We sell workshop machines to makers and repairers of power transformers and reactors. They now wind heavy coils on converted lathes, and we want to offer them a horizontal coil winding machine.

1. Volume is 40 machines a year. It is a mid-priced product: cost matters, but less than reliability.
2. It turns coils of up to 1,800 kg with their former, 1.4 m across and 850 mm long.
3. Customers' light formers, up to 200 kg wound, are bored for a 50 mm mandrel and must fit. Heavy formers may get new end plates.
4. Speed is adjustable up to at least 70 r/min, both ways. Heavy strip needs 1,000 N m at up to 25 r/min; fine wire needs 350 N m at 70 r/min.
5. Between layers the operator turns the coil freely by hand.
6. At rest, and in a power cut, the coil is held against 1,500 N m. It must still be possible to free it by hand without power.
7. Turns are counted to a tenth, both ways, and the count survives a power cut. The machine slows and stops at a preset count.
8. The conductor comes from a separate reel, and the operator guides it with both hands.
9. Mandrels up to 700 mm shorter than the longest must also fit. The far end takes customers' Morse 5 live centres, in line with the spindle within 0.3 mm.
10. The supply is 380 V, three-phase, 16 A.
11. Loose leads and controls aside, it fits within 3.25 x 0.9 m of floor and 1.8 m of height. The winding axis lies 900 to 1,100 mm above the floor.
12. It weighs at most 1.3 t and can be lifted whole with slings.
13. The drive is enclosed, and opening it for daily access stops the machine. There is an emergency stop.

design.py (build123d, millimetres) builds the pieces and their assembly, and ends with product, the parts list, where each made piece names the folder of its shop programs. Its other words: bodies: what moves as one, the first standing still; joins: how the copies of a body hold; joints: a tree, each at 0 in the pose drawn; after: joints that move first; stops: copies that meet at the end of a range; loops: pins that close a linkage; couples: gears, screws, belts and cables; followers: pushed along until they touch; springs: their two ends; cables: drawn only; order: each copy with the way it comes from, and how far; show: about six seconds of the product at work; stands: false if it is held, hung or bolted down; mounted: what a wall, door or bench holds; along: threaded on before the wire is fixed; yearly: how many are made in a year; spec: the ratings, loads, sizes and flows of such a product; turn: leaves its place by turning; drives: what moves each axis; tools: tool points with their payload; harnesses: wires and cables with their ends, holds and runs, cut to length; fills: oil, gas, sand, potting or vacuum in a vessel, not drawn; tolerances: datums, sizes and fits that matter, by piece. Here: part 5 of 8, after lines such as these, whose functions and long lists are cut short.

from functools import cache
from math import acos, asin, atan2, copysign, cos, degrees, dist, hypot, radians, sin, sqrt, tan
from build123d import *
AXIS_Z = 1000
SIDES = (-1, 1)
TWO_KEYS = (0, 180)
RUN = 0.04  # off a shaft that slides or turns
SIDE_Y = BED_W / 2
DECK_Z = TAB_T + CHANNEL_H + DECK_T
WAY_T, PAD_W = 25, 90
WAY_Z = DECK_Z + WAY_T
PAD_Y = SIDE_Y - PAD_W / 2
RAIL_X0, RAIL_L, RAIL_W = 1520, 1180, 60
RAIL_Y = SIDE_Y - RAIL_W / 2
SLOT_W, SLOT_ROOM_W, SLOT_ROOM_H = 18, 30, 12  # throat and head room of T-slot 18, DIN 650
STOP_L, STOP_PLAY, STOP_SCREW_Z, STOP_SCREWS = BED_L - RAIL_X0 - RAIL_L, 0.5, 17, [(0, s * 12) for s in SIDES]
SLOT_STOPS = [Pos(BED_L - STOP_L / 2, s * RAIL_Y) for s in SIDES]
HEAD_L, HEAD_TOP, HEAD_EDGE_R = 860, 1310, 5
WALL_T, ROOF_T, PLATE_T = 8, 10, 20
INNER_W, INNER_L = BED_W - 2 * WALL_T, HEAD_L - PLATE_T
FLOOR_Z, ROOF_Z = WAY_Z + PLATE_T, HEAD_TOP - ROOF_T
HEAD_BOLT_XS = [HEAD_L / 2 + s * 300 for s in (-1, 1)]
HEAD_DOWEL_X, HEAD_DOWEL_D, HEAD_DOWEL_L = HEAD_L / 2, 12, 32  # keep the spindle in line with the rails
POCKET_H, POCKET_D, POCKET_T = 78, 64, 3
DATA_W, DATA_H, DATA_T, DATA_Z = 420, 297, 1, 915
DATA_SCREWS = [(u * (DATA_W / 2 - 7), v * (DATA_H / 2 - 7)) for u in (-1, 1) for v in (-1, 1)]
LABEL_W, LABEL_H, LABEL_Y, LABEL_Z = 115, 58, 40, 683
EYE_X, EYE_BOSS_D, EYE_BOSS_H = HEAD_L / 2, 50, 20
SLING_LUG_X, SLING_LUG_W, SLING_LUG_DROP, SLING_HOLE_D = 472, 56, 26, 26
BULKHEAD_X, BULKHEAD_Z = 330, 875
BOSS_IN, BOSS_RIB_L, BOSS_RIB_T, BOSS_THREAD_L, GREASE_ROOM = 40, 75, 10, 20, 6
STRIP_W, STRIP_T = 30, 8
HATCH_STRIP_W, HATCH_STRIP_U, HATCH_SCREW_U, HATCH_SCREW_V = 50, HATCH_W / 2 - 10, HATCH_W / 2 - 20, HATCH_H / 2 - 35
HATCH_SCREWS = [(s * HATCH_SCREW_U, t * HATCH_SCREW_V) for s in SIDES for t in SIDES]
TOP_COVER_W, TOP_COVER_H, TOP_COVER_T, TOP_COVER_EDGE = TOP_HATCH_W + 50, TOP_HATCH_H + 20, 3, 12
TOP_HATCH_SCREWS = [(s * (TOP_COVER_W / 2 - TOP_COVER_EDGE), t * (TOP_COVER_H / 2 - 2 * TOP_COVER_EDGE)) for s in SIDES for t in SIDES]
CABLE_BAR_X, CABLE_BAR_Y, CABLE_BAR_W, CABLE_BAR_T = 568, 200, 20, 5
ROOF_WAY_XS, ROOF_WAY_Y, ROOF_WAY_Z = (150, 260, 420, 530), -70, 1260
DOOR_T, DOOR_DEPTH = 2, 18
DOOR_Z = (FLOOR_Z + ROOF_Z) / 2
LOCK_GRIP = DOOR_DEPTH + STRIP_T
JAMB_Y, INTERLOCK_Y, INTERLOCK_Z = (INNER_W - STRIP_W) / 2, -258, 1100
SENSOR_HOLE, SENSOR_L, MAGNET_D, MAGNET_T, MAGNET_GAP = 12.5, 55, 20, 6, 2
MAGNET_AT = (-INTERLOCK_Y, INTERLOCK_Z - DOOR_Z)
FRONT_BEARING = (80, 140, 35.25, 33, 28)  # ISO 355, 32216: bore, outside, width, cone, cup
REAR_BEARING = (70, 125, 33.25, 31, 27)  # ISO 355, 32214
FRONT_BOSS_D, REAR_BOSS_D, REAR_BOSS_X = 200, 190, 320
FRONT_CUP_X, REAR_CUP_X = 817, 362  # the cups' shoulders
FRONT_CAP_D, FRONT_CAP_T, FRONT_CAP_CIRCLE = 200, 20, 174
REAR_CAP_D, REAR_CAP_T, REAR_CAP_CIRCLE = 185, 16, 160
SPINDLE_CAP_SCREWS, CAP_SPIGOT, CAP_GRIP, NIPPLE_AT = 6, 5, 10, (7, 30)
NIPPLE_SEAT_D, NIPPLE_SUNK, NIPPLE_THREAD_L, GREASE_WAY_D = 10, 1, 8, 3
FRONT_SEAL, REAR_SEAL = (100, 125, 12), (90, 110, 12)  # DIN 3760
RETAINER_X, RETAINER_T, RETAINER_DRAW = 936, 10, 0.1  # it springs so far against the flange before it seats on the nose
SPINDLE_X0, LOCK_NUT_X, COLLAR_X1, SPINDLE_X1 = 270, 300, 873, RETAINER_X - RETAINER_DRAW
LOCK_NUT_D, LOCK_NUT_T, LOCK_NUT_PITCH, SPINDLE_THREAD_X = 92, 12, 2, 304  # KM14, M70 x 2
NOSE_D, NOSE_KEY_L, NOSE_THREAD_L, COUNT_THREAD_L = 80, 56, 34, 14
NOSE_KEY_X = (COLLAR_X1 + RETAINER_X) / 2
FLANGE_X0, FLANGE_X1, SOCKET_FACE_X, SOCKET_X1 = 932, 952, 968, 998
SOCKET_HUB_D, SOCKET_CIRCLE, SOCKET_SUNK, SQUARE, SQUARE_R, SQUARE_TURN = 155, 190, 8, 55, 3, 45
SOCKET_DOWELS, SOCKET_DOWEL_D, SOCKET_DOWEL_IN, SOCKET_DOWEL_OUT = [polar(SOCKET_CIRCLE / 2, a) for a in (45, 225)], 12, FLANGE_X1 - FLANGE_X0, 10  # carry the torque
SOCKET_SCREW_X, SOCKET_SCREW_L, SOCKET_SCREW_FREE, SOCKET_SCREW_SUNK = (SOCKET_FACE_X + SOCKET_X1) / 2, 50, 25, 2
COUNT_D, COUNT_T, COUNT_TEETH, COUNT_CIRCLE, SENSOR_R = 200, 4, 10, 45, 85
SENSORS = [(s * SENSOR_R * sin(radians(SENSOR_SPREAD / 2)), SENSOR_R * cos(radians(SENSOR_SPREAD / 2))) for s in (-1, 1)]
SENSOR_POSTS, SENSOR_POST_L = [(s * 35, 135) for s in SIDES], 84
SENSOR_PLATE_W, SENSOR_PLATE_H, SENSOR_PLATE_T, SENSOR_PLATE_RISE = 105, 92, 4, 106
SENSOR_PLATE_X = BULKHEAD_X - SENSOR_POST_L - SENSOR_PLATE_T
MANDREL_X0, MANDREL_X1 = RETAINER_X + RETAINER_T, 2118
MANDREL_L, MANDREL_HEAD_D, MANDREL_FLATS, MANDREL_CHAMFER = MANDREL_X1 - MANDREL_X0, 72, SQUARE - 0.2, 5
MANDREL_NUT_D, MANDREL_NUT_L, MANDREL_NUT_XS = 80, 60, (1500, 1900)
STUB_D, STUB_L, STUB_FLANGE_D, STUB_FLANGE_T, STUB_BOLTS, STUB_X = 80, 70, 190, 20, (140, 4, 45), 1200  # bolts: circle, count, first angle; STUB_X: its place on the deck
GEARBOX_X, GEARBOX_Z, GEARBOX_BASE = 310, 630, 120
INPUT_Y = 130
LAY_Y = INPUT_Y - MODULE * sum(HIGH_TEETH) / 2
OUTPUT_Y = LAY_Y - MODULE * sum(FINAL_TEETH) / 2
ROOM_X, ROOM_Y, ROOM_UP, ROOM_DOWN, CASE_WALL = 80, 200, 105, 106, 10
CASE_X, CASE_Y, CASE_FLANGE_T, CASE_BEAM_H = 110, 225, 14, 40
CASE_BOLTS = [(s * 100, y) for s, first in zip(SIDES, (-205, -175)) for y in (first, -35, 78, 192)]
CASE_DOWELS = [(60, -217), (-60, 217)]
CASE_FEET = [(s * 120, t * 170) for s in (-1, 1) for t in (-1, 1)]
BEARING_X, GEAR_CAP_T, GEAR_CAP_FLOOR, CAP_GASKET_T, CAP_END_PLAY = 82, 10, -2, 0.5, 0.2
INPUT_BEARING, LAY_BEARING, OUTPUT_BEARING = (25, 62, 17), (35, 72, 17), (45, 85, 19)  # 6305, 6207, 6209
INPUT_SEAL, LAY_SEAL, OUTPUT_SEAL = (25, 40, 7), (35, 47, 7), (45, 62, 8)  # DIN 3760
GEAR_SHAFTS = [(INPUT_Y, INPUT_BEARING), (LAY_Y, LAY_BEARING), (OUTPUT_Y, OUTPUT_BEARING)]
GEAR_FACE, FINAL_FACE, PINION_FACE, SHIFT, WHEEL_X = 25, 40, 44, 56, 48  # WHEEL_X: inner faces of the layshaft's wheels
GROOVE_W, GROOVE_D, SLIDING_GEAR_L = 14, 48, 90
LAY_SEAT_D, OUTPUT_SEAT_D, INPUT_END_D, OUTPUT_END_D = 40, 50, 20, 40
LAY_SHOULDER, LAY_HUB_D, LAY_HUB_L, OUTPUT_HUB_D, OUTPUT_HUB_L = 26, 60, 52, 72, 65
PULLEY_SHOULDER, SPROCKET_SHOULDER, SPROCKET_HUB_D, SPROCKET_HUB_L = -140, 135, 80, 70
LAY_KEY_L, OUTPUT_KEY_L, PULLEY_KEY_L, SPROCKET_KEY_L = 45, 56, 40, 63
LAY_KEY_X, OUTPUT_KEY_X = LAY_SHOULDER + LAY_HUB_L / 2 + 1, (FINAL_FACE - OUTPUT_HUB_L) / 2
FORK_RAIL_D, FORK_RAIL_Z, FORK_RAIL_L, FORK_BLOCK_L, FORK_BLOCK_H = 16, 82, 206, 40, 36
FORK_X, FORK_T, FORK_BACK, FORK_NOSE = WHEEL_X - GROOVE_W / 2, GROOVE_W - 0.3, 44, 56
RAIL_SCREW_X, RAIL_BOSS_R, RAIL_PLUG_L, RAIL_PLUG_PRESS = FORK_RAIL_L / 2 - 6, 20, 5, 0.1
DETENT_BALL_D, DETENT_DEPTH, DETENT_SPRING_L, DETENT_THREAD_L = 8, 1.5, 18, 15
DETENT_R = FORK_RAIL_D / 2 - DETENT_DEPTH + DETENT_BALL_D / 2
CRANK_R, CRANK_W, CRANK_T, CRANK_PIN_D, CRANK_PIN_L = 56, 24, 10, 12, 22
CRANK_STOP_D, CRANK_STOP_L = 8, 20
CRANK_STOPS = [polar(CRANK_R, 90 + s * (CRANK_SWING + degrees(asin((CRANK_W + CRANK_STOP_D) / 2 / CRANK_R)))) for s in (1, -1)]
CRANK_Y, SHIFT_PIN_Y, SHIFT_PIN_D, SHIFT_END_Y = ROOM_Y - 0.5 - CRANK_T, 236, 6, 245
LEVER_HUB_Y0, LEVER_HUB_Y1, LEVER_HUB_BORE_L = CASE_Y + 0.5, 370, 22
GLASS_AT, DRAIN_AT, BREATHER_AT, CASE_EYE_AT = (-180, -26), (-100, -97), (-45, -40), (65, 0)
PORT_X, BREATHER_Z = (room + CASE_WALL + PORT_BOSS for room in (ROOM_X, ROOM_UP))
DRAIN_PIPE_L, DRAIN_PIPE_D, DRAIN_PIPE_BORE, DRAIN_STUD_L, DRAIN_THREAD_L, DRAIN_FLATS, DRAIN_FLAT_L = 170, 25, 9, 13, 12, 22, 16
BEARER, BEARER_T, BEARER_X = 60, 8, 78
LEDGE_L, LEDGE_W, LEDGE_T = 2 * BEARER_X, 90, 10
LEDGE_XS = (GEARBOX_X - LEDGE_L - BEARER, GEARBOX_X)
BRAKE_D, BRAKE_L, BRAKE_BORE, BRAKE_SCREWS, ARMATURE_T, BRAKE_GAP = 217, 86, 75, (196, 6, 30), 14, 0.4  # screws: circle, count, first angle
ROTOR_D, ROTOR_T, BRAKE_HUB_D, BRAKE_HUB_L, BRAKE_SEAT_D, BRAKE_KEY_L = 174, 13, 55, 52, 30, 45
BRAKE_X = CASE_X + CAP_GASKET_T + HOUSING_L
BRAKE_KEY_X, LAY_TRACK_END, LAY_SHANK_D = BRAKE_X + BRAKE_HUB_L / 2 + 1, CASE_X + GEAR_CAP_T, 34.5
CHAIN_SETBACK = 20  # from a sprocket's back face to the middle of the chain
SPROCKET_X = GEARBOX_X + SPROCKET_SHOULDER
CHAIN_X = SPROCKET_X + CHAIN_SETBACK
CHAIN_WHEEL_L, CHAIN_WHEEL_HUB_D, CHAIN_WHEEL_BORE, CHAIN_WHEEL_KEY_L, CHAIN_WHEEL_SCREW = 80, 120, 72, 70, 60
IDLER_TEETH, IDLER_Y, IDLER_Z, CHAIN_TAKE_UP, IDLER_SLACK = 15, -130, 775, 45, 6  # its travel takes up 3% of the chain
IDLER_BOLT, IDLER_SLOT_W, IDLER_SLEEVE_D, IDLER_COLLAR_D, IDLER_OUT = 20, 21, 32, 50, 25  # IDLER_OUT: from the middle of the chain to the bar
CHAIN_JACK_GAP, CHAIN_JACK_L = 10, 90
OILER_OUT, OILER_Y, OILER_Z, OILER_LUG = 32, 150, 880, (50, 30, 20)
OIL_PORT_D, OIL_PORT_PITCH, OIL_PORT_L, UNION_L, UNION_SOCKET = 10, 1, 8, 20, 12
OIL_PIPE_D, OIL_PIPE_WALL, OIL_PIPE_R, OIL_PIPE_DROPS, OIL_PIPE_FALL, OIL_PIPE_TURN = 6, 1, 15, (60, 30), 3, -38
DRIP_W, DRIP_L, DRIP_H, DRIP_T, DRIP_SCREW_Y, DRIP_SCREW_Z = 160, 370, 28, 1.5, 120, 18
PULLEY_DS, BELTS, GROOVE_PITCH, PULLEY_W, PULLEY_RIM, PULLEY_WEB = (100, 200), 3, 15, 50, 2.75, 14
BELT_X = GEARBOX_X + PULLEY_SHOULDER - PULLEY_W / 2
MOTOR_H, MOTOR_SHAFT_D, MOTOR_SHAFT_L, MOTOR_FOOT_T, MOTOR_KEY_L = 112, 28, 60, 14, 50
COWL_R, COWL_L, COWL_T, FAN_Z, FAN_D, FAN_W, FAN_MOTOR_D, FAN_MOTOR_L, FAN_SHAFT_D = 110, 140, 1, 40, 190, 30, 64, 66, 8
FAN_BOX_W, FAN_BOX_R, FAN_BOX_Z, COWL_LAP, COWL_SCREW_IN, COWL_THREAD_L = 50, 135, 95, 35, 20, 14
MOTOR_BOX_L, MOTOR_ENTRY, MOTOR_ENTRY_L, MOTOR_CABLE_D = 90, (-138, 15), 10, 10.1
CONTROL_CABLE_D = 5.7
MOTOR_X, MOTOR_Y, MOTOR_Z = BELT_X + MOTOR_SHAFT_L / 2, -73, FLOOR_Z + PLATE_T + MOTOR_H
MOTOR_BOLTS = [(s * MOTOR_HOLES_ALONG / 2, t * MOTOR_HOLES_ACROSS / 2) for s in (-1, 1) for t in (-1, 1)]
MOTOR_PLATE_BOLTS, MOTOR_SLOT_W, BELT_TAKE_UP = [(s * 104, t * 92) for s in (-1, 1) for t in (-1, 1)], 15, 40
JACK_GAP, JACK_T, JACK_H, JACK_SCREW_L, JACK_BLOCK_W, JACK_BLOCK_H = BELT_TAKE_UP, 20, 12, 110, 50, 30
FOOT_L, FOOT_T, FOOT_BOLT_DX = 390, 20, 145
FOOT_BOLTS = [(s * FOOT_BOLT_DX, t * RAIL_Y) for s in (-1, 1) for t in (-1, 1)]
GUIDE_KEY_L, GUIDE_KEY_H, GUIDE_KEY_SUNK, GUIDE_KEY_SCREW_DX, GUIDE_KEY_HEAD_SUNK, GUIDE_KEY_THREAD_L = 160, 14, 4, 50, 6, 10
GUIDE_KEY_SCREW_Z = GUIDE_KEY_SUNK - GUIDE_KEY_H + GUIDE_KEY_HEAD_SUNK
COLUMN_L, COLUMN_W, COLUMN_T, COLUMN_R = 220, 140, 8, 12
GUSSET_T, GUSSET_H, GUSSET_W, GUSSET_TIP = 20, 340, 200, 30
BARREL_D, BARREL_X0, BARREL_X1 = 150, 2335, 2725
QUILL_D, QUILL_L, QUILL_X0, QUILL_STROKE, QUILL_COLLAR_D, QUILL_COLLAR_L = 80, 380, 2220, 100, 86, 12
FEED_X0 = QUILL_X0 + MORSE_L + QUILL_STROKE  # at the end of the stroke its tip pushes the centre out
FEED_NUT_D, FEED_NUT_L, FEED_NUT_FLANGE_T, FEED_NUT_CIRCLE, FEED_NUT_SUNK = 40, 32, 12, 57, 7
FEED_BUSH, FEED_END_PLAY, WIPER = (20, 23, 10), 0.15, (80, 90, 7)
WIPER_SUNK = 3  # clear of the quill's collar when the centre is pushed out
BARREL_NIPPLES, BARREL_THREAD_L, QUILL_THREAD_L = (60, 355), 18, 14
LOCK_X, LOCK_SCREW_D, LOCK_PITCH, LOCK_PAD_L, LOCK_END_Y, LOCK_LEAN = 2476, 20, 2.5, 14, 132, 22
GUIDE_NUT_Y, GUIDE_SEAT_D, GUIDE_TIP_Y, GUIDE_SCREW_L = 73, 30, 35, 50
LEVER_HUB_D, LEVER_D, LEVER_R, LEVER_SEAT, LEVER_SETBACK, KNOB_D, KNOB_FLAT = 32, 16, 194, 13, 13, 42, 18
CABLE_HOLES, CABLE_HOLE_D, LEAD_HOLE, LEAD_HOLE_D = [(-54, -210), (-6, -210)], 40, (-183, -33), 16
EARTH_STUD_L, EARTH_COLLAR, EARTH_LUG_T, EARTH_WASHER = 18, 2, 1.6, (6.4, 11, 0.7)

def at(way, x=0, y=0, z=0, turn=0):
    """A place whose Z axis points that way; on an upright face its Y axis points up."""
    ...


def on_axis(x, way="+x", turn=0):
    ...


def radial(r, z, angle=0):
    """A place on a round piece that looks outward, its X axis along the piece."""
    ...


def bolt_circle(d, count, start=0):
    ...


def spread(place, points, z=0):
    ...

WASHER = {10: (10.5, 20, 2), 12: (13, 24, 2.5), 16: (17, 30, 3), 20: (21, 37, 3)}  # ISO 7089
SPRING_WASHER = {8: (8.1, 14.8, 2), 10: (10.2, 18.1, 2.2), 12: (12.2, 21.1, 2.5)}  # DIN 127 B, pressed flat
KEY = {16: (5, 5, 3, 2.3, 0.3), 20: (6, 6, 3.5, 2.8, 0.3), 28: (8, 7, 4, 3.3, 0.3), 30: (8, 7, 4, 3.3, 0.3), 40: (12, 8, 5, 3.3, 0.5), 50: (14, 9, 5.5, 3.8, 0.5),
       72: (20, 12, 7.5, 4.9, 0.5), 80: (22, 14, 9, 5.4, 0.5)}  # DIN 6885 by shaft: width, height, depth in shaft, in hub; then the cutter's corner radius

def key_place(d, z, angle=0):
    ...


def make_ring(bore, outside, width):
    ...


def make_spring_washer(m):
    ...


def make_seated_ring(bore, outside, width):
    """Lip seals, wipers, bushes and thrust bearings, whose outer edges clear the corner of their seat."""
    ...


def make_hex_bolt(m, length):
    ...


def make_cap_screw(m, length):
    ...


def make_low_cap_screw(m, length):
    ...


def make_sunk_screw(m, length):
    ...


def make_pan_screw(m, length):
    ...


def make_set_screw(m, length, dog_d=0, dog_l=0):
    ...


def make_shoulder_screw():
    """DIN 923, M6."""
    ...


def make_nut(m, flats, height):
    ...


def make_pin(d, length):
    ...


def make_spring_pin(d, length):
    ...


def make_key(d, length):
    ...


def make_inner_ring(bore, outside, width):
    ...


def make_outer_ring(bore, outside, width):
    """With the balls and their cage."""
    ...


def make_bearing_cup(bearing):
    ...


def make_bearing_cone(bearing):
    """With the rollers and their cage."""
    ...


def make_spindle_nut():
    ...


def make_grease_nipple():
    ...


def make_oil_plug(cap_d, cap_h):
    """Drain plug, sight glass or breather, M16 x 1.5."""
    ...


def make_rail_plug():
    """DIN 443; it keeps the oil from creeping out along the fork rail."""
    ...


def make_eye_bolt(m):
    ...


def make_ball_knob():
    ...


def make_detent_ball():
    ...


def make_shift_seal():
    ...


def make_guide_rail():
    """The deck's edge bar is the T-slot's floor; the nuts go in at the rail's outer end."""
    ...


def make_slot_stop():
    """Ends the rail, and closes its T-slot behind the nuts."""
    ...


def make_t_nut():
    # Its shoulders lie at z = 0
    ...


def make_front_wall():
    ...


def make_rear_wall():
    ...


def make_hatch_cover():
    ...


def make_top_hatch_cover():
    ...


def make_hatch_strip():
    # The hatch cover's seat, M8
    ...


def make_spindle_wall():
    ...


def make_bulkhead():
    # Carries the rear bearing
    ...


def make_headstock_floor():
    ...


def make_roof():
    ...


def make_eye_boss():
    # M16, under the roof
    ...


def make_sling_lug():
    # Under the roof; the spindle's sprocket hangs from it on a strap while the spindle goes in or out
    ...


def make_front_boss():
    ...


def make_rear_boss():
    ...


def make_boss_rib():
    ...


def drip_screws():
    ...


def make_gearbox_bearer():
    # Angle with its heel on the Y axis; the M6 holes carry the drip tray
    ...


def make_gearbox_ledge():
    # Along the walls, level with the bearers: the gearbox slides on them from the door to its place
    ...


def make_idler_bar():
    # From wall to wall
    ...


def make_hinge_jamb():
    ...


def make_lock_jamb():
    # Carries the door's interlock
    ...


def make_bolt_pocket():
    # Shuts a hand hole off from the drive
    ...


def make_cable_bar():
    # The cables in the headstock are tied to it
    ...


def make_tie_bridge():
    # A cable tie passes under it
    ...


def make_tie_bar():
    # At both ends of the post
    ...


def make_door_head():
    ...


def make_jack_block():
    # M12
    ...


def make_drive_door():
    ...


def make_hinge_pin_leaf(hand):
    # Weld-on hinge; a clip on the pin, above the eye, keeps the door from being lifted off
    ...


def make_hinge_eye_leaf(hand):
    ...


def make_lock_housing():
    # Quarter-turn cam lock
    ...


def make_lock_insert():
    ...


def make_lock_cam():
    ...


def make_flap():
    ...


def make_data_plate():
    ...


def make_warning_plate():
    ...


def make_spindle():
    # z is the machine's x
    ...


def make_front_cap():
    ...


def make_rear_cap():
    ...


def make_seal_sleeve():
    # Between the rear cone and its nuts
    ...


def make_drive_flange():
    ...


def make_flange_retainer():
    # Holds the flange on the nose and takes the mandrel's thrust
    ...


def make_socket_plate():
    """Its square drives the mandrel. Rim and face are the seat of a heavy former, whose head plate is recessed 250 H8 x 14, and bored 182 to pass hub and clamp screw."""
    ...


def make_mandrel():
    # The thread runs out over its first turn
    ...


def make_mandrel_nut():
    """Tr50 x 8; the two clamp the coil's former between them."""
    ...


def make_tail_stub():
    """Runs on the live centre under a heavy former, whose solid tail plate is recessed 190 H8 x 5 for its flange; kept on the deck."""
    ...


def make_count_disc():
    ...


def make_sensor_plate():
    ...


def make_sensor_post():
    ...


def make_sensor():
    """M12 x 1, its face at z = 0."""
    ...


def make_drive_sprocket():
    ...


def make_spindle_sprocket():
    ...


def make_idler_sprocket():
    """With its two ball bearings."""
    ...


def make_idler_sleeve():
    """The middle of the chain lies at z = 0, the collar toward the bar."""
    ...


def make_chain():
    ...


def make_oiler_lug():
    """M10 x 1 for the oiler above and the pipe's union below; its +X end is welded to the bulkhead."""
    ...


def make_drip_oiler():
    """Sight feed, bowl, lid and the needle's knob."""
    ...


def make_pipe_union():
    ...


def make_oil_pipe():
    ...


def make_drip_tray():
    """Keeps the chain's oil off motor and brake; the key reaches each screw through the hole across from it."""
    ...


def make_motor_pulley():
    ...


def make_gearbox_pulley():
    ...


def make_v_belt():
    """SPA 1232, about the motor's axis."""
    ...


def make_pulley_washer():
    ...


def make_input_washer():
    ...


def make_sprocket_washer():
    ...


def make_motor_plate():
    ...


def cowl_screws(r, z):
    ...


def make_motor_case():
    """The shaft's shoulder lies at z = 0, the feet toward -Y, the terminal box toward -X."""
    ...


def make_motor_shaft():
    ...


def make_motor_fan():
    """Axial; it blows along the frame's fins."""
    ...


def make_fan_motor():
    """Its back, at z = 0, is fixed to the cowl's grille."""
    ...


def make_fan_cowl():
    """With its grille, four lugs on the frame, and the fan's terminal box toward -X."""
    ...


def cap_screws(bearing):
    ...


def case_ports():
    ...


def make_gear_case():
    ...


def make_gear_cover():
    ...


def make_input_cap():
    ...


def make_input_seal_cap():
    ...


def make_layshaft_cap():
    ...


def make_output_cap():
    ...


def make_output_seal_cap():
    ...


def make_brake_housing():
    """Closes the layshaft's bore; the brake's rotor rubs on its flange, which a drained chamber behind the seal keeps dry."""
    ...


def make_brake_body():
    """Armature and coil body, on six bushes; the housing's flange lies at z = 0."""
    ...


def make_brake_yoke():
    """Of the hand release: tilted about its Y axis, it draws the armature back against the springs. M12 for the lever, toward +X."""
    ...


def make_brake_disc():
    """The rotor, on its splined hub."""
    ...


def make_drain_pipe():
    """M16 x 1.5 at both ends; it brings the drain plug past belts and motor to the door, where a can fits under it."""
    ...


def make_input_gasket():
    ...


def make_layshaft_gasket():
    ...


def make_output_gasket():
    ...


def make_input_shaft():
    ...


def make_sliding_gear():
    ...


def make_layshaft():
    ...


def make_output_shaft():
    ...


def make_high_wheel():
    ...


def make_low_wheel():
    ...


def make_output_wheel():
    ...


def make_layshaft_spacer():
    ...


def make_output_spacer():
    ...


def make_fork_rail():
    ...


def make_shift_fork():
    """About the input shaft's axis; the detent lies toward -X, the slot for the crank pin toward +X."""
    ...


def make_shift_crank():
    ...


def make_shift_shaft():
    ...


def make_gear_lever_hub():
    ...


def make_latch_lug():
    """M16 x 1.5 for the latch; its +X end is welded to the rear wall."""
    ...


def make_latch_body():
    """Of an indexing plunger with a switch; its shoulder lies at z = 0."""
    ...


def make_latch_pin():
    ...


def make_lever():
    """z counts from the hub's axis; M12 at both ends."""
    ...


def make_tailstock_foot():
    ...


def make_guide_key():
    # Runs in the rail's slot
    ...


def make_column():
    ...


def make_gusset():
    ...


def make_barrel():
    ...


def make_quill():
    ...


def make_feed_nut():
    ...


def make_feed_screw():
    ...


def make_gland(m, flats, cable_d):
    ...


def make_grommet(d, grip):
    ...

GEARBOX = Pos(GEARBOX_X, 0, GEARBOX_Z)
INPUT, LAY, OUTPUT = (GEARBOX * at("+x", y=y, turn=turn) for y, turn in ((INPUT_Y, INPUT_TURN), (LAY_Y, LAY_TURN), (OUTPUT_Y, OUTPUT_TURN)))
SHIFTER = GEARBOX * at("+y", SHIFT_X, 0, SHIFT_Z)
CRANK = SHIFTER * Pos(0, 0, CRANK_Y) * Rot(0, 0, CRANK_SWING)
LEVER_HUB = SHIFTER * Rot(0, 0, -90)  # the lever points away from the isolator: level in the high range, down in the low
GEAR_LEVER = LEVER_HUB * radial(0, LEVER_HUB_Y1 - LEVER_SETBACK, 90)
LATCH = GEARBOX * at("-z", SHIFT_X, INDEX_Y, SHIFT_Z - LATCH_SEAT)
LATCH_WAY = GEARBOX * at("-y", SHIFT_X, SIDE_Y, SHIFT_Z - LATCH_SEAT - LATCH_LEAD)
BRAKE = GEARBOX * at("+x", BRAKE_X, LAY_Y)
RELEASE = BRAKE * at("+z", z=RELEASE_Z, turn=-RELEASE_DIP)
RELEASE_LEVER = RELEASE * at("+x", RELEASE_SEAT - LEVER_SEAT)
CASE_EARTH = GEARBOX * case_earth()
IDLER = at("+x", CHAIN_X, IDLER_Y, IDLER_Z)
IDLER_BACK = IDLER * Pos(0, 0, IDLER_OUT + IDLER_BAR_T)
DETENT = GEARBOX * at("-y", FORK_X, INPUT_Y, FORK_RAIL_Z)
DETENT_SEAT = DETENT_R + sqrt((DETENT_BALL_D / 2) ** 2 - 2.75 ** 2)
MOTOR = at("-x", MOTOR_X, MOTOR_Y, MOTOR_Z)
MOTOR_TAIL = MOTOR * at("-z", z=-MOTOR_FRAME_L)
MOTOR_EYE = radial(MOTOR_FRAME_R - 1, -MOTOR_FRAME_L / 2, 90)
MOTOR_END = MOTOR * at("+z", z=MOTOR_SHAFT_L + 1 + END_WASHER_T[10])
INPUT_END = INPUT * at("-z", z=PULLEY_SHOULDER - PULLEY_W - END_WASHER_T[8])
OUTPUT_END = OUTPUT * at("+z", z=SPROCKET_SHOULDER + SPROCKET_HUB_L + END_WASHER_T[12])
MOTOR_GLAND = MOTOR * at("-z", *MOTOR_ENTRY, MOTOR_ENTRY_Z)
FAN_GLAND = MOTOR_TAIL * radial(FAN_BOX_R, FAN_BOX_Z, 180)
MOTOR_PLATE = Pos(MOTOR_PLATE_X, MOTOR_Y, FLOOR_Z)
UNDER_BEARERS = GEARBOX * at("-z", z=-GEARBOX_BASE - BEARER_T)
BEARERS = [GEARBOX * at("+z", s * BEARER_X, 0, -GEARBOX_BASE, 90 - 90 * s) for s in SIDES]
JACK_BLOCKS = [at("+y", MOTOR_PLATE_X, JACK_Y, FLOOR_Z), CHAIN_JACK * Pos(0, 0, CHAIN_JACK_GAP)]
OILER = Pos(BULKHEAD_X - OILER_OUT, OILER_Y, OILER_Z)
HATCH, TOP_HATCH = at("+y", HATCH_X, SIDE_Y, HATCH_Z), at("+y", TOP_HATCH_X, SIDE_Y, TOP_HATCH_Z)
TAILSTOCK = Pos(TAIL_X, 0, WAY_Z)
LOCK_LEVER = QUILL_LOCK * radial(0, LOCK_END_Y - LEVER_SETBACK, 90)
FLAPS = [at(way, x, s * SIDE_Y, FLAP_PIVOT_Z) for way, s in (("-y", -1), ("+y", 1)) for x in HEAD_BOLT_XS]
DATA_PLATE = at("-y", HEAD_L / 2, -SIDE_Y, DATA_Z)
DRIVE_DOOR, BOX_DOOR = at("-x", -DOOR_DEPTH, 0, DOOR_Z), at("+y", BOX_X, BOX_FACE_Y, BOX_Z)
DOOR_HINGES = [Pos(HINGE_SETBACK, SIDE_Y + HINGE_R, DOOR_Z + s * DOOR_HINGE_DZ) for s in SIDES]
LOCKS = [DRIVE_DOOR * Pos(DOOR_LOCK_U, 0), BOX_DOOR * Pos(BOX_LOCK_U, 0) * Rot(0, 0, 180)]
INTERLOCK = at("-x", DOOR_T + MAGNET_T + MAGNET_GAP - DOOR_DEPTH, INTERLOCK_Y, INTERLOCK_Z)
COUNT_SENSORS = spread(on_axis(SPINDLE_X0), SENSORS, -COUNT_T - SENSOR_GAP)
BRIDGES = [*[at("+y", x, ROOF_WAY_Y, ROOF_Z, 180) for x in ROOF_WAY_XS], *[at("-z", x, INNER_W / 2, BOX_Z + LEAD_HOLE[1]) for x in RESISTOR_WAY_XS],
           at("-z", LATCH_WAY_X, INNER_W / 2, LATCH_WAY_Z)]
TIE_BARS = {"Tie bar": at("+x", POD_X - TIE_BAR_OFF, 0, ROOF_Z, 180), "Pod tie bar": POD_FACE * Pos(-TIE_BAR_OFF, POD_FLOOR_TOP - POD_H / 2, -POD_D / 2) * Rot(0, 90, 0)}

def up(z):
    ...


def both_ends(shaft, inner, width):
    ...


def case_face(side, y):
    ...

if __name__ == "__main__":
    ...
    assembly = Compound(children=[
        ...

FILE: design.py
        *[Pos(HEAD_DOWEL_X, s * PAD_Y, WAY_Z - HEAD_DOWEL_L / 2) * make_pin(HEAD_DOWEL_D, HEAD_DOWEL_L) for s in SIDES],  # Headstock dowel
        *[Pos(RAIL_X0, s * RAIL_Y, DECK_Z) * make_guide_rail() for s in SIDES],  # Guide rail
        *[place * up(DECK_Z) * make_slot_stop() for place in SLOT_STOPS],  # Slot stop
        *[screw * make_cap_screw(6, 25) for place in SLOT_STOPS for screw in spread(place, STOP_SCREWS, DECK_Z + STOP_SCREW_Z)],  # Slot stop screw

        up(WAY_Z) * make_headstock_floor(),  # Headstock floor-1
        at("-y", y=WALL_T - SIDE_Y) * make_front_wall(),  # Front wall-1
        at("-y", y=SIDE_Y) * make_rear_wall(),  # Rear wall-1
        *[HATCH * Rot(0, 0, a) * Pos(HATCH_STRIP_U, 0, -WALL_T) * make_hatch_strip() for a in (0, 180)],  # Hatch strip
        HATCH * make_hatch_cover(),  # Hatch cover-1
        *[place * make_sunk_screw(8, 16) for place in spread(HATCH, HATCH_SCREWS)],  # Hatch screw
        TOP_HATCH * make_top_hatch_cover(),  # Top hatch cover-1
        *[place * make_cap_screw(6, 12) for place in spread(TOP_HATCH, TOP_HATCH_SCREWS, TOP_COVER_T)],  # Top hatch screw
        on_axis(INNER_L) * make_spindle_wall(),  # Spindle wall-1
        on_axis(BULKHEAD_X) * make_bulkhead(),  # Bulkhead-1
        up(ROOF_Z) * make_roof(),  # Roof-1
        Pos(EYE_X, 0, ROOF_Z - EYE_BOSS_H) * make_eye_boss(),  # Eye boss-1
        at("+z", EYE_X, 0, HEAD_TOP, 45) * make_eye_bolt(16),  # Eye bolt-1
        at("+x", SLING_LUG_X, 0, ROOF_Z, 180) * make_sling_lug(),  # Sling lug-1
        on_axis(HEAD_L) * make_front_boss(),  # Front boss-1
        on_axis(REAR_BOSS_X, "-x") * make_rear_boss(),  # Rear boss-1
        *[on_axis(INNER_L, "-x", a) * at("-y", FRONT_BOSS_D / 2, BOSS_RIB_T / 2) * make_boss_rib() for a in range(45, 360, 90)],  # Boss rib
        *[on_axis(BULKHEAD_X + PLATE_T, "+x", a) * at("-y", REAR_BOSS_D / 2, BOSS_RIB_T / 2) * make_boss_rib() for a in range(45, 360, 90)],  # Boss rib
        *[place * make_gearbox_bearer() for place in BEARERS],  # Gearbox bearer
        *[Pos(x, s * (INNER_W - LEDGE_W) / 2, GEARBOX_Z - GEARBOX_BASE) * make_gearbox_ledge() for s in SIDES for x in LEDGE_XS],  # Gearbox ledge
        at("+x", CHAIN_X + IDLER_OUT, 0, IDLER_Z) * make_idler_bar(),  # Idler bar-1
        at("+x", 0, JAMB_Y, DOOR_Z) * make_hinge_jamb(),  # Hinge jamb-1
        at("+x", 0, -JAMB_Y, DOOR_Z) * make_lock_jamb(),  # Lock jamb-1
        at("+x", 0, 0, ROOF_Z - STRIP_W / 2) * make_door_head(),  # Door head-1
        *[place * make_jack_block() for place in JACK_BLOCKS],  # Jack block
        Pos(CABLE_BAR_X, CABLE_BAR_Y, FLOOR_Z) * make_cable_bar(),  # Cable bar-1
        *[place * make_tie_bridge() for place in BRIDGES],  # Tie bridge
        TIE_BARS["Tie bar"] * make_tie_bar(),  # Tie bar-1
        TIE_BARS["Pod tie bar"] * make_tie_bar(),  # Pod tie bar-1
        at("+x", BULKHEAD_X, ROOF_WAY_Y, ROOF_WAY_Z) * make_grommet(CABLE_HOLE_D, PLATE_T),  # Bulkhead grommet-1
        *[at(way, x, s * (INNER_W / 2 - POCKET_D), FLOOR_Z) * make_bolt_pocket() for way, s in (("+y", -1), ("-y", 1)) for x in HEAD_BOLT_XS],  # Bolt pocket
        *[Pos(x, s * PAD_Y, FLOOR_Z) * make_ring(*WASHER[16]) for s in SIDES for x in HEAD_BOLT_XS],  # Headstock washer
        *[Pos(x, s * PAD_Y, FLOOR_Z + WASHER[16][2]) * make_hex_bolt(16, 45) for s in SIDES for x in HEAD_BOLT_XS],  # Headstock bolt
        *[place * make_flap() for place in FLAPS],  # Flap
        *[place * make_shoulder_screw() for place in FLAPS],  # Flap screw
        DATA_PLATE * make_data_plate(),  # Data plate-1
        *[place * make_pan_screw(4, 8) for place in spread(DATA_PLATE, DATA_SCREWS, DATA_T)],  # Data plate screw
        at("+x", HEAD_L, LABEL_Y, LABEL_Z) * make_warning_plate(),  # Warning plate-1
        DRIVE_DOOR * make_drive_door(),  # Drive door-1
        *[place * make_hinge_pin_leaf(1) for place in DOOR_HINGES],  # Door hinge pin
        *[place * make_hinge_eye_leaf(1) for place in DOOR_HINGES],  # Door hinge eye
        *[place * make_lock_housing() for place in LOCKS],  # Lock housing
        *[place * make_lock_insert() for place in LOCKS],  # Lock insert
        *[place * up(-DOOR_T - 5) * make_nut(22, 27, 5) for place in LOCKS],  # Lock nut
        *[place * make_lock_cam() for place in LOCKS],  # Lock cam
        *[place * at("-z", z=-LOCK_GRIP - 4) * make_pan_screw(5, 10) for place in LOCKS],  # Cam screw
        INTERLOCK * make_sensor(),  # Door interlock-1
        *[at("+x", x, INTERLOCK_Y, INTERLOCK_Z) * make_nut(12, 18, 6) for x in (-6, STRIP_T)],  # Interlock nut
        DRIVE_DOOR * Pos(*MAGNET_AT, -DOOR_T - MAGNET_T) * make_ring(4, MAGNET_D, MAGNET_T),  # Interlock magnet-1
        DRIVE_DOOR * Pos(*MAGNET_AT) * make_pan_screw(4, 8),  # Magnet screw-1

        on_axis(0) * make_spindle(),  # Spindle-1
        on_axis(FRONT_CUP_X) * make_bearing_cup(FRONT_BEARING),  # Front bearing cup-1
        on_axis(FRONT_CUP_X) * make_bearing_cone(FRONT_BEARING),  # Front bearing cone-1
        on_axis(REAR_CUP_X, "-x") * make_bearing_cup(REAR_BEARING),  # Rear bearing cup-1
        on_axis(REAR_CUP_X, "-x") * make_bearing_cone(REAR_BEARING),  # Rear bearing cone-1
        on_axis(HEAD_L) * make_front_cap(),  # Front cap-1
        on_axis(REAR_BOSS_X, "-x") * make_rear_cap(),  # Rear cap-1
        on_axis(HEAD_L) * make_seated_ring(*FRONT_SEAL),  # Front seal-1
        on_axis(REAR_BOSS_X, "-x") * make_seated_ring(*REAR_SEAL),  # Rear seal-1
        *[place * make_cap_screw(10, 25) for place in spread(on_axis(HEAD_L), bolt_circle(FRONT_CAP_CIRCLE, SPINDLE_CAP_SCREWS), CAP_GRIP)],  # Spindle cap screw
        *[place * make_cap_screw(10, 25) for place in spread(on_axis(REAR_BOSS_X, "-x"), bolt_circle(REAR_CAP_CIRCLE, SPINDLE_CAP_SCREWS), CAP_GRIP)],  # Spindle cap screw
        on_axis(HEAD_L) * radial(FRONT_CAP_D / 2 - NIPPLE_SUNK, *NIPPLE_AT) * make_grease_nipple(),  # Grease nipple-1
        on_axis(REAR_BOSS_X, "-x") * radial(REAR_CAP_D / 2 - NIPPLE_SUNK, *NIPPLE_AT) * make_grease_nipple(),  # Grease nipple-2
        on_axis(LOCK_NUT_X) * make_seal_sleeve(),  # Seal sleeve-1
        *[on_axis(LOCK_NUT_X - k * LOCK_NUT_T) * make_spindle_nut() for k in (1, 2)],  # Spindle nut
        on_axis(SPROCKET_X) * make_spindle_sprocket(),  # Spindle sprocket-1
        *[on_axis(SPROCKET_X) * key_place(CHAIN_WHEEL_BORE, CHAIN_WHEEL_L / 2, a) * make_key(CHAIN_WHEEL_BORE, CHAIN_WHEEL_KEY_L) for a in TWO_KEYS],  # Spindle sprocket key
        on_axis(SPROCKET_X) * key_place(CHAIN_WHEEL_BORE, CHAIN_WHEEL_SCREW) * up(KEY[CHAIN_WHEEL_BORE][1] + 20) * make_set_screw(10, 20),  # Sprocket set screw-1
        *[on_axis(0) * key_place(NOSE_D, NOSE_KEY_X, a) * make_key(NOSE_D, NOSE_KEY_L) for a in TWO_KEYS],  # Flange key
        on_axis(COLLAR_X1) * make_drive_flange(),  # Drive flange-1
        on_axis(RETAINER_X) * make_flange_retainer(),  # Flange retainer-1
        on_axis(MANDREL_X0) * make_sunk_screw(16, 40),  # Retainer screw-1
        *[place * make_pin(SOCKET_DOWEL_D, SOCKET_DOWEL_IN + SOCKET_DOWEL_OUT) for place in spread(on_axis(FLANGE_X1), SOCKET_DOWELS, -SOCKET_DOWEL_IN)],  # Socket dowel
        on_axis(FLANGE_X1) * make_socket_plate(),  # Socket plate-1
        *[place * make_low_cap_screw(12, 25) for place in spread(on_axis(SOCKET_FACE_X), bolt_circle(SOCKET_CIRCLE, 4), -SOCKET_SUNK)],  # Socket plate screw
        on_axis(SOCKET_SCREW_X) * radial(MANDREL_FLATS / 2 + SOCKET_SCREW_L, 0, SQUARE_TURN + 90) * make_cap_screw(12, SOCKET_SCREW_L),  # Mandrel clamp screw-1
        on_axis(SPINDLE_X0, "-x") * make_count_disc(),  # Count disc-1
        *[place * make_cap_screw(6, 16) for place in spread(on_axis(SPINDLE_X0, "-x"), bolt_circle(COUNT_CIRCLE, 3), COUNT_T)],  # Count disc screw
        on_axis(SENSOR_PLATE_X) * make_sensor_plate(),  # Sensor plate-1
        *[place * make_sensor_post() for place in spread(on_axis(BULKHEAD_X), SENSOR_POSTS, -SENSOR_POST_L)],  # Sensor post
        *[place * make_cap_screw(8, 100) for place in spread(on_axis(SENSOR_PLATE_X, "-x"), SENSOR_POSTS)],  # Sensor post screw
        *[place * make_sensor() for place in COUNT_SENSORS],  # Count sensor
        *[place * make_nut(12, 18, 6) for z in (-6, SENSOR_PLATE_T) for place in spread(on_axis(SENSOR_PLATE_X), SENSORS, z)],  # Sensor nut
        on_axis(MANDREL_X0, turn=SQUARE_TURN) * make_mandrel(),  # Mandrel-1
        *[on_axis(x) * make_mandrel_nut() for x in MANDREL_NUT_XS],  # Mandrel nut
        Pos(STUB_X, 0, DECK_Z) * make_tail_stub(),  # Tail stub-1
        *[place * make_hex_bolt(10, 35) for place in spread(Pos(STUB_X, 0, DECK_Z), bolt_circle(*STUB_BOLTS), STUB_FLANGE_T)],  # Stub bolt

        GEARBOX * make_gear_case(),  # Gear case-1
        GEARBOX * make_gear_cover(),  # Gear cover-1
        *[place * make_cap_screw(10, 60) for place in spread(GEARBOX, CASE_BOLTS, CASE_BEAM_H)],  # Case screw
        *[place * make_pin(8, 24) for place in spread(GEARBOX, CASE_DOWELS, -12)],  # Case dowel
        *[place * make_ring(*WASHER[12]) for place in spread(UNDER_BEARERS, CASE_FEET)],  # Gearbox washer
        *[place * make_hex_bolt(12, 30) for place in spread(UNDER_BEARERS, CASE_FEET, WASHER[12][2])],  # Gearbox bolt
        GEARBOX * case_ports()[0] * make_oil_plug(18, 9),  # Sight glass-1
        GEARBOX * case_ports()[1] * make_drain_pipe(),  # Drain pipe-1
        GEARBOX * case_ports()[1] * up(DRAIN_PIPE_L) * make_oil_plug(20, 8),  # Drain plug-1
        GEARBOX * Pos(*BREATHER_AT, BREATHER_Z) * make_oil_plug(20, 28),  # Breather-1
        GEARBOX * Pos(*CASE_EYE_AT, BREATHER_Z) * make_eye_bolt(10),  # Gearbox eye bolt-1
        CASE_EARTH * up(EARTH_LUG_T + EARTH_WASHER[2]) * make_cap_screw(6, 12),  # Earth screw-1
        *[case_face(s, INPUT_Y) * make_input_gasket() for s in SIDES],  # Input gasket
        *[case_face(s, LAY_Y) * make_layshaft_gasket() for s in SIDES],  # Layshaft gasket
        *[case_face(s, OUTPUT_Y) * make_output_gasket() for s in SIDES],  # Output gasket
        case_face(-1, INPUT_Y) * make_input_seal_cap(),  # Input seal cap-1
        case_face(1, INPUT_Y) * make_input_cap(),  # Input cap-1
        case_face(-1, LAY_Y) * make_layshaft_cap(),  # Layshaft cap-1
        case_face(1, LAY_Y) * make_brake_housing(),  # Brake housing-1
        case_face(1, LAY_Y) * up(GEAR_CAP_FLOOR) * make_seated_ring(*LAY_SEAL),  # Layshaft seal-1
        case_face(-1, OUTPUT_Y) * make_output_cap(),  # Output cap-1
        case_face(1, OUTPUT_Y) * make_output_seal_cap(),  # Output seal cap-1
        case_face(-1, INPUT_Y) * up(GEAR_CAP_T - INPUT_SEAL[2]) * make_seated_ring(*INPUT_SEAL),  # Input seal-1
        case_face(1, OUTPUT_Y) * up(GEAR_CAP_T - OUTPUT_SEAL[2]) * make_seated_ring(*OUTPUT_SEAL),  # Output seal-1
        *[place * make_hex_bolt(8, 25) for s in SIDES for y, bearing in GEAR_SHAFTS for place in spread(case_face(s, y), cap_screws(bearing), GEAR_CAP_T)],  # Gear cap bolt
        INPUT * make_input_shaft(),  # Input shaft-1
        INPUT * up(WHEEL_X + GEAR_FACE - SLIDING_GEAR_L) * make_sliding_gear(),  # Sliding gear-1
        *[place * make_inner_ring(*INPUT_BEARING) for place in both_ends(INPUT, BEARING_X, INPUT_BEARING[2])],  # Input bearing inner
        *[place * make_outer_ring(*INPUT_BEARING) for place in both_ends(INPUT, BEARING_X, INPUT_BEARING[2])],  # Input bearing outer
        LAY * make_layshaft(),  # Layshaft-1
        LAY * up(LAY_SHOULDER) * make_high_wheel(),  # High wheel-1
        LAY * up(-LAY_SHOULDER) * make_low_wheel(),  # Low wheel-1
        *[LAY * key_place(LAY_SEAT_D, s * LAY_KEY_X) * make_key(LAY_SEAT_D, LAY_KEY_L) for s in SIDES],  # Layshaft key
        *[place * make_layshaft_spacer() for place in both_ends(LAY, LAY_SHOULDER + LAY_HUB_L, BEARING_X - LAY_SHOULDER - LAY_HUB_L)],  # Layshaft spacer
        *[place * make_inner_ring(*LAY_BEARING) for place in both_ends(LAY, BEARING_X, LAY_BEARING[2])],  # Layshaft bearing inner
        *[place * make_outer_ring(*LAY_BEARING) for place in both_ends(LAY, BEARING_X, LAY_BEARING[2])],  # Layshaft bearing outer
        LAY * key_place(BRAKE_SEAT_D, BRAKE_KEY_X) * make_key(BRAKE_SEAT_D, BRAKE_KEY_L),  # Brake key-1
        LAY * up(BRAKE_X) * make_brake_disc(),  # Brake disc-1
        BRAKE * make_brake_body(),  # Brake body-1
        RELEASE * make_brake_yoke(),  # Brake yoke-1
        *[place * make_cap_screw(8, 100) for place in spread(BRAKE, bolt_circle(*BRAKE_SCREWS), BRAKE_L)],  # Brake screw
        OUTPUT * make_output_shaft(),  # Output shaft-1
        OUTPUT * up(FINAL_FACE / 2) * make_output_wheel(),  # Output wheel-1
        OUTPUT * key_place(OUTPUT_SEAT_D, OUTPUT_KEY_X) * make_key(OUTPUT_SEAT_D, OUTPUT_KEY_L),  # Output wheel key-1
        OUTPUT * up(-BEARING_X) * make_output_spacer(),  # Output spacer-1
        *[place * make_inner_ring(*OUTPUT_BEARING) for place in both_ends(OUTPUT, BEARING_X, OUTPUT_BEARING[2])],  # Output bearing inner
        *[place * make_outer_ring(*OUTPUT_BEARING) for place in both_ends(OUTPUT, BEARING_X, OUTPUT_BEARING[2])],  # Output bearing outer
        GEARBOX * at("+x", 0, INPUT_Y, FORK_RAIL_Z) * make_fork_rail(),  # Fork rail-1
        GEARBOX * Pos(RAIL_SCREW_X, INPUT_Y, FORK_RAIL_Z + (FORK_RAIL_D - RUN) / 2 + 12) * make_set_screw(6, 12),  # Rail set screw-1
        *[GEARBOX * at(way, s * CASE_X, INPUT_Y, FORK_RAIL_Z) * make_rail_plug() for way, s in (("-x", -1), ("+x", 1))],  # Rail plug
        GEARBOX * at("+x", FORK_X, INPUT_Y) * make_shift_fork(),  # Shift fork-1
        DETENT * up(DETENT_R) * make_detent_ball(),  # Detent ball-1
        DETENT * up(DETENT_SEAT) * make_ring(5.5, 8, DETENT_SPRING_L),  # Detent spring-1
        DETENT * up(DETENT_SEAT + DETENT_SPRING_L + 10) * make_set_screw(10, 10),  # Detent screw-1
        CRANK * make_shift_crank(),  # Shift crank-1
        CRANK * Pos(0, CRANK_R, CRANK_T - CRANK_PIN_L) * make_pin(CRANK_PIN_D, CRANK_PIN_L),  # Crank pin-1
        *[place * make_pin(CRANK_STOP_D, CRANK_STOP_L) for place in spread(SHIFTER, CRANK_STOPS, ROOM_Y + CASE_WALL - CRANK_STOP_L)],  # Crank stop
        SHIFTER * up(CRANK_Y) * make_shift_shaft(),  # Shift shaft-1
        SHIFTER * up((ROOM_Y + CASE_Y) / 2) * make_shift_seal(),  # Shift seal-1
        LEVER_HUB * up(LEVER_HUB_Y0) * make_gear_lever_hub(),  # Gear lever hub-1
        SHIFTER * radial(-LEVER_HUB_D / 2, SHIFT_PIN_Y) * make_spring_pin(SHIFT_PIN_D, LEVER_HUB_D),  # Lever hub pin-1
        *[place * make_lever() for place in (GEAR_LEVER, LOCK_LEVER, RELEASE_LEVER)],  # Lever
        *[place * up(LEVER_R) * make_ball_knob() for place in (GEAR_LEVER, LOCK_LEVER, RELEASE_LEVER)],  # Ball knob
        LATCH * Rot(0, 0, 90) * make_latch_lug(),  # Latch lug-1
        LATCH * make_latch_body(),  # Latch body-1
        LATCH * make_latch_pin(),  # Latch pin-1
        LATCH_WAY * make_grommet(LEAD_HOLE_D, WALL_T),  # Latch grommet-1

        OUTPUT * up(SPROCKET_SHOULDER) * make_drive_sprocket(),  # Drive sprocket-1
        *[OUTPUT * key_place(OUTPUT_END_D, SPROCKET_SHOULDER + SPROCKET_HUB_L / 2, a) * make_key(OUTPUT_END_D, SPROCKET_KEY_L) for a in TWO_KEYS],  # Drive sprocket key
        OUTPUT * up(SPROCKET_SHOULDER + SPROCKET_HUB_L) * make_sprocket_washer(),  # Sprocket washer-1
        OUTPUT_END * make_spring_washer(12),  # Sprocket lock washer-1
        OUTPUT_END * up(SPRING_WASHER[12][2]) * make_hex_bolt(12, 30),  # Sprocket bolt-1
        on_axis(CHAIN_X) * make_chain(),  # Chain-1

        IDLER * up(-CHAIN_SETBACK) * make_idler_sprocket(),  # Idler sprocket-1
        IDLER * make_idler_sleeve(),  # Idler sleeve-1
        IDLER * at("-z", z=-IDLER_OUT) * make_hex_bolt(IDLER_BOLT, 100),  # Idler bolt-1
        IDLER_BACK * make_ring(*WASHER[IDLER_BOLT]),  # Idler washer-1
        IDLER_BACK * at("+z", z=WASHER[IDLER_BOLT][2], turn=30) * make_nut(IDLER_BOLT, 30, 18),  # Idler nut-1
        JACK_BLOCKS[1] * Pos(0, JACK_H, CHAIN_JACK_L - CHAIN_JACK_GAP) * make_hex_bolt(12, CHAIN_JACK_L),  # Chain jack screw-1
        JACK_BLOCKS[1] * Pos(0, JACK_H, JACK_T) * make_nut(12, 18, 10.8),  # Chain jack nut-1
        OILER * make_oiler_lug(),  # Oiler lug-1
        OILER * up(OILER_LUG[2]) * make_drip_oiler(),  # Drip oiler-1
        OILER * at("-z") * make_pipe_union(),  # Pipe union-1
        OILER * at("+z", z=UNION_SOCKET - UNION_L, turn=OIL_PIPE_TURN) * make_oil_pipe(),  # Oil pipe-1
        BEARERS[1] * at("-z", BEARER_T + DRIP_W / 2, 0, -BEARER) * make_drip_tray(),  # Drip tray-1
        *[BEARERS[1] * place * up(DRIP_T) * make_cap_screw(6, 12) for place in drip_screws()],  # Drip tray screw
        INPUT * up(BELT_X - GEARBOX_X) * make_gearbox_pulley(),  # Gearbox pulley-1
        INPUT * key_place(INPUT_END_D, BELT_X - GEARBOX_X) * make_key(INPUT_END_D, PULLEY_KEY_L),  # Gearbox pulley key-1
        INPUT * at("-z", z=PULLEY_SHOULDER - PULLEY_W) * make_input_washer(),  # Input washer-1
        INPUT_END * make_spring_washer(8),  # Input lock washer-1
        INPUT_END * up(SPRING_WASHER[8][2]) * make_hex_bolt(8, 25),  # Input bolt-1
        MOTOR * up(MOTOR_SHAFT_L / 2) * make_motor_pulley(),  # Motor pulley-1
        MOTOR * key_place(MOTOR_SHAFT_D, MOTOR_SHAFT_L / 2) * make_key(MOTOR_SHAFT_D, MOTOR_KEY_L),  # Motor key-1
        MOTOR * up(MOTOR_SHAFT_L + 1) * make_pulley_washer(),  # Pulley washer-1
        MOTOR_END * make_spring_washer(10),  # Pulley lock washer-1
        MOTOR_END * up(SPRING_WASHER[10][2]) * make_hex_bolt(10, 25),  # Pulley bolt-1
        *[at("+x", BELT_X + (k - (BELTS - 1) / 2) * GROOVE_PITCH, MOTOR_Y, MOTOR_Z) * make_v_belt() for k in range(BELTS)],  # V belt
        MOTOR * make_motor_case(),  # Motor case-1
        MOTOR * make_motor_shaft(),  # Motor shaft-1
        MOTOR * MOTOR_EYE * make_eye_bolt(8),  # Motor eye bolt-1
        MOTOR_TAIL * up(FAN_Z) * make_motor_fan(),  # Motor fan-1
        MOTOR_TAIL * up(COWL_L - COWL_T) * make_fan_motor(),  # Fan motor-1
        MOTOR_TAIL * make_fan_cowl(),  # Fan cowl-1
        *[MOTOR_TAIL * place * make_pan_screw(5, 25) for place in cowl_screws(COWL_R + COWL_T, -COWL_SCREW_IN)],  # Cowl screw
        FAN_GLAND * make_gland(16, 22, CONTROL_CABLE_D),  # Cowl gland-1
        MOTOR_GLAND * make_gland(20, 26, MOTOR_CABLE_D),  # Motor gland-1
        MOTOR_PLATE * make_motor_plate(),  # Motor plate-1
        *[place * make_ring(*WASHER[10]) for place in spread(MOTOR_PLATE, MOTOR_BOLTS, PLATE_T + MOTOR_FOOT_T)],  # Motor washer
        *[place * make_hex_bolt(10, 35) for place in spread(MOTOR_PLATE, MOTOR_BOLTS, PLATE_T + MOTOR_FOOT_T + WASHER[10][2])],  # Motor bolt
        *[place * make_ring(*WASHER[12]) for place in spread(MOTOR_PLATE, MOTOR_PLATE_BOLTS, PLATE_T)],  # Motor plate washer
        *[place * make_hex_bolt(12, 40) for place in spread(MOTOR_PLATE, MOTOR_PLATE_BOLTS, PLATE_T + WASHER[12][2])],  # Motor plate bolt
        JACK_BLOCKS[0] * Pos(0, JACK_H, JACK_SCREW_L - JACK_GAP) * make_hex_bolt(12, JACK_SCREW_L),  # Jack screw-1
        JACK_BLOCKS[0] * Pos(0, JACK_H, JACK_T) * make_nut(12, 18, 10.8),  # Jack nut-1

        TAILSTOCK * make_tailstock_foot(),  # Tailstock foot-1
        TAILSTOCK * up(FOOT_T) * make_column(),  # Column-1
        *[TAILSTOCK * Rot(0, 0, a) * at("+x", -GUSSET_T / 2, COLUMN_W / 2, FOOT_T) * make_gusset() for a in (180, 0)],  # Gusset
        on_axis(BARREL_X0) * make_barrel(),  # Barrel-1
        on_axis(BARREL_X0 + WIPER_SUNK) * make_seated_ring(*WIPER),  # Quill wiper-1
        *[on_axis(BARREL_X0) * radial(BARREL_D / 2 - NIPPLE_SUNK, z) * make_grease_nipple() for z in BARREL_NIPPLES],  # Grease nipple
        *[TAILSTOCK * at("-z", 0, s * RAIL_Y, GUIDE_KEY_SUNK) * make_guide_key() for s in SIDES],  # Guide key
        *[TAILSTOCK * at("-z", t * GUIDE_KEY_SCREW_DX, s * RAIL_Y, GUIDE_KEY_SCREW_Z) * make_cap_screw(6, 16) for s in SIDES for t in SIDES],  # Guide key screw
        *[place * make_t_nut() for place in spread(TAILSTOCK, FOOT_BOLTS, SLOT_ROOM_H - WAY_T)],  # T nut
        *[place * make_ring(*WASHER[16]) for place in spread(TAILSTOCK, FOOT_BOLTS, FOOT_T)],  # Foot washer
        *[place * make_cap_screw(16, 45) for place in spread(TAILSTOCK, FOOT_BOLTS, FOOT_T + WASHER[16][2])],  # Foot bolt
        on_axis(QUILL_X0) * make_quill(),  # Quill-1
        at("+y", LOCK_X, GUIDE_TIP_Y + GUIDE_SCREW_L, AXIS_Z) * make_set_screw(16, GUIDE_SCREW_L, 12, 8),  # Guide screw-1
        at("+y", LOCK_X, GUIDE_NUT_Y, AXIS_Z) * make_nut(16, 24, 8),  # Guide screw nut-1
        on_axis(QUILL_X0 + QUILL_L) * make_feed_nut(),  # Feed nut-1
        *[place * make_cap_screw(6, 16) for place in spread(on_axis(QUILL_X0 + QUILL_L), bolt_circle(FEED_NUT_CIRCLE, 3, 60), FEED_NUT_FLANGE_T - FEED_NUT_SUNK)],  # Feed nut screw
        on_axis(FEED_X0, turn=90) * make_feed_screw(),  # Feed screw-1
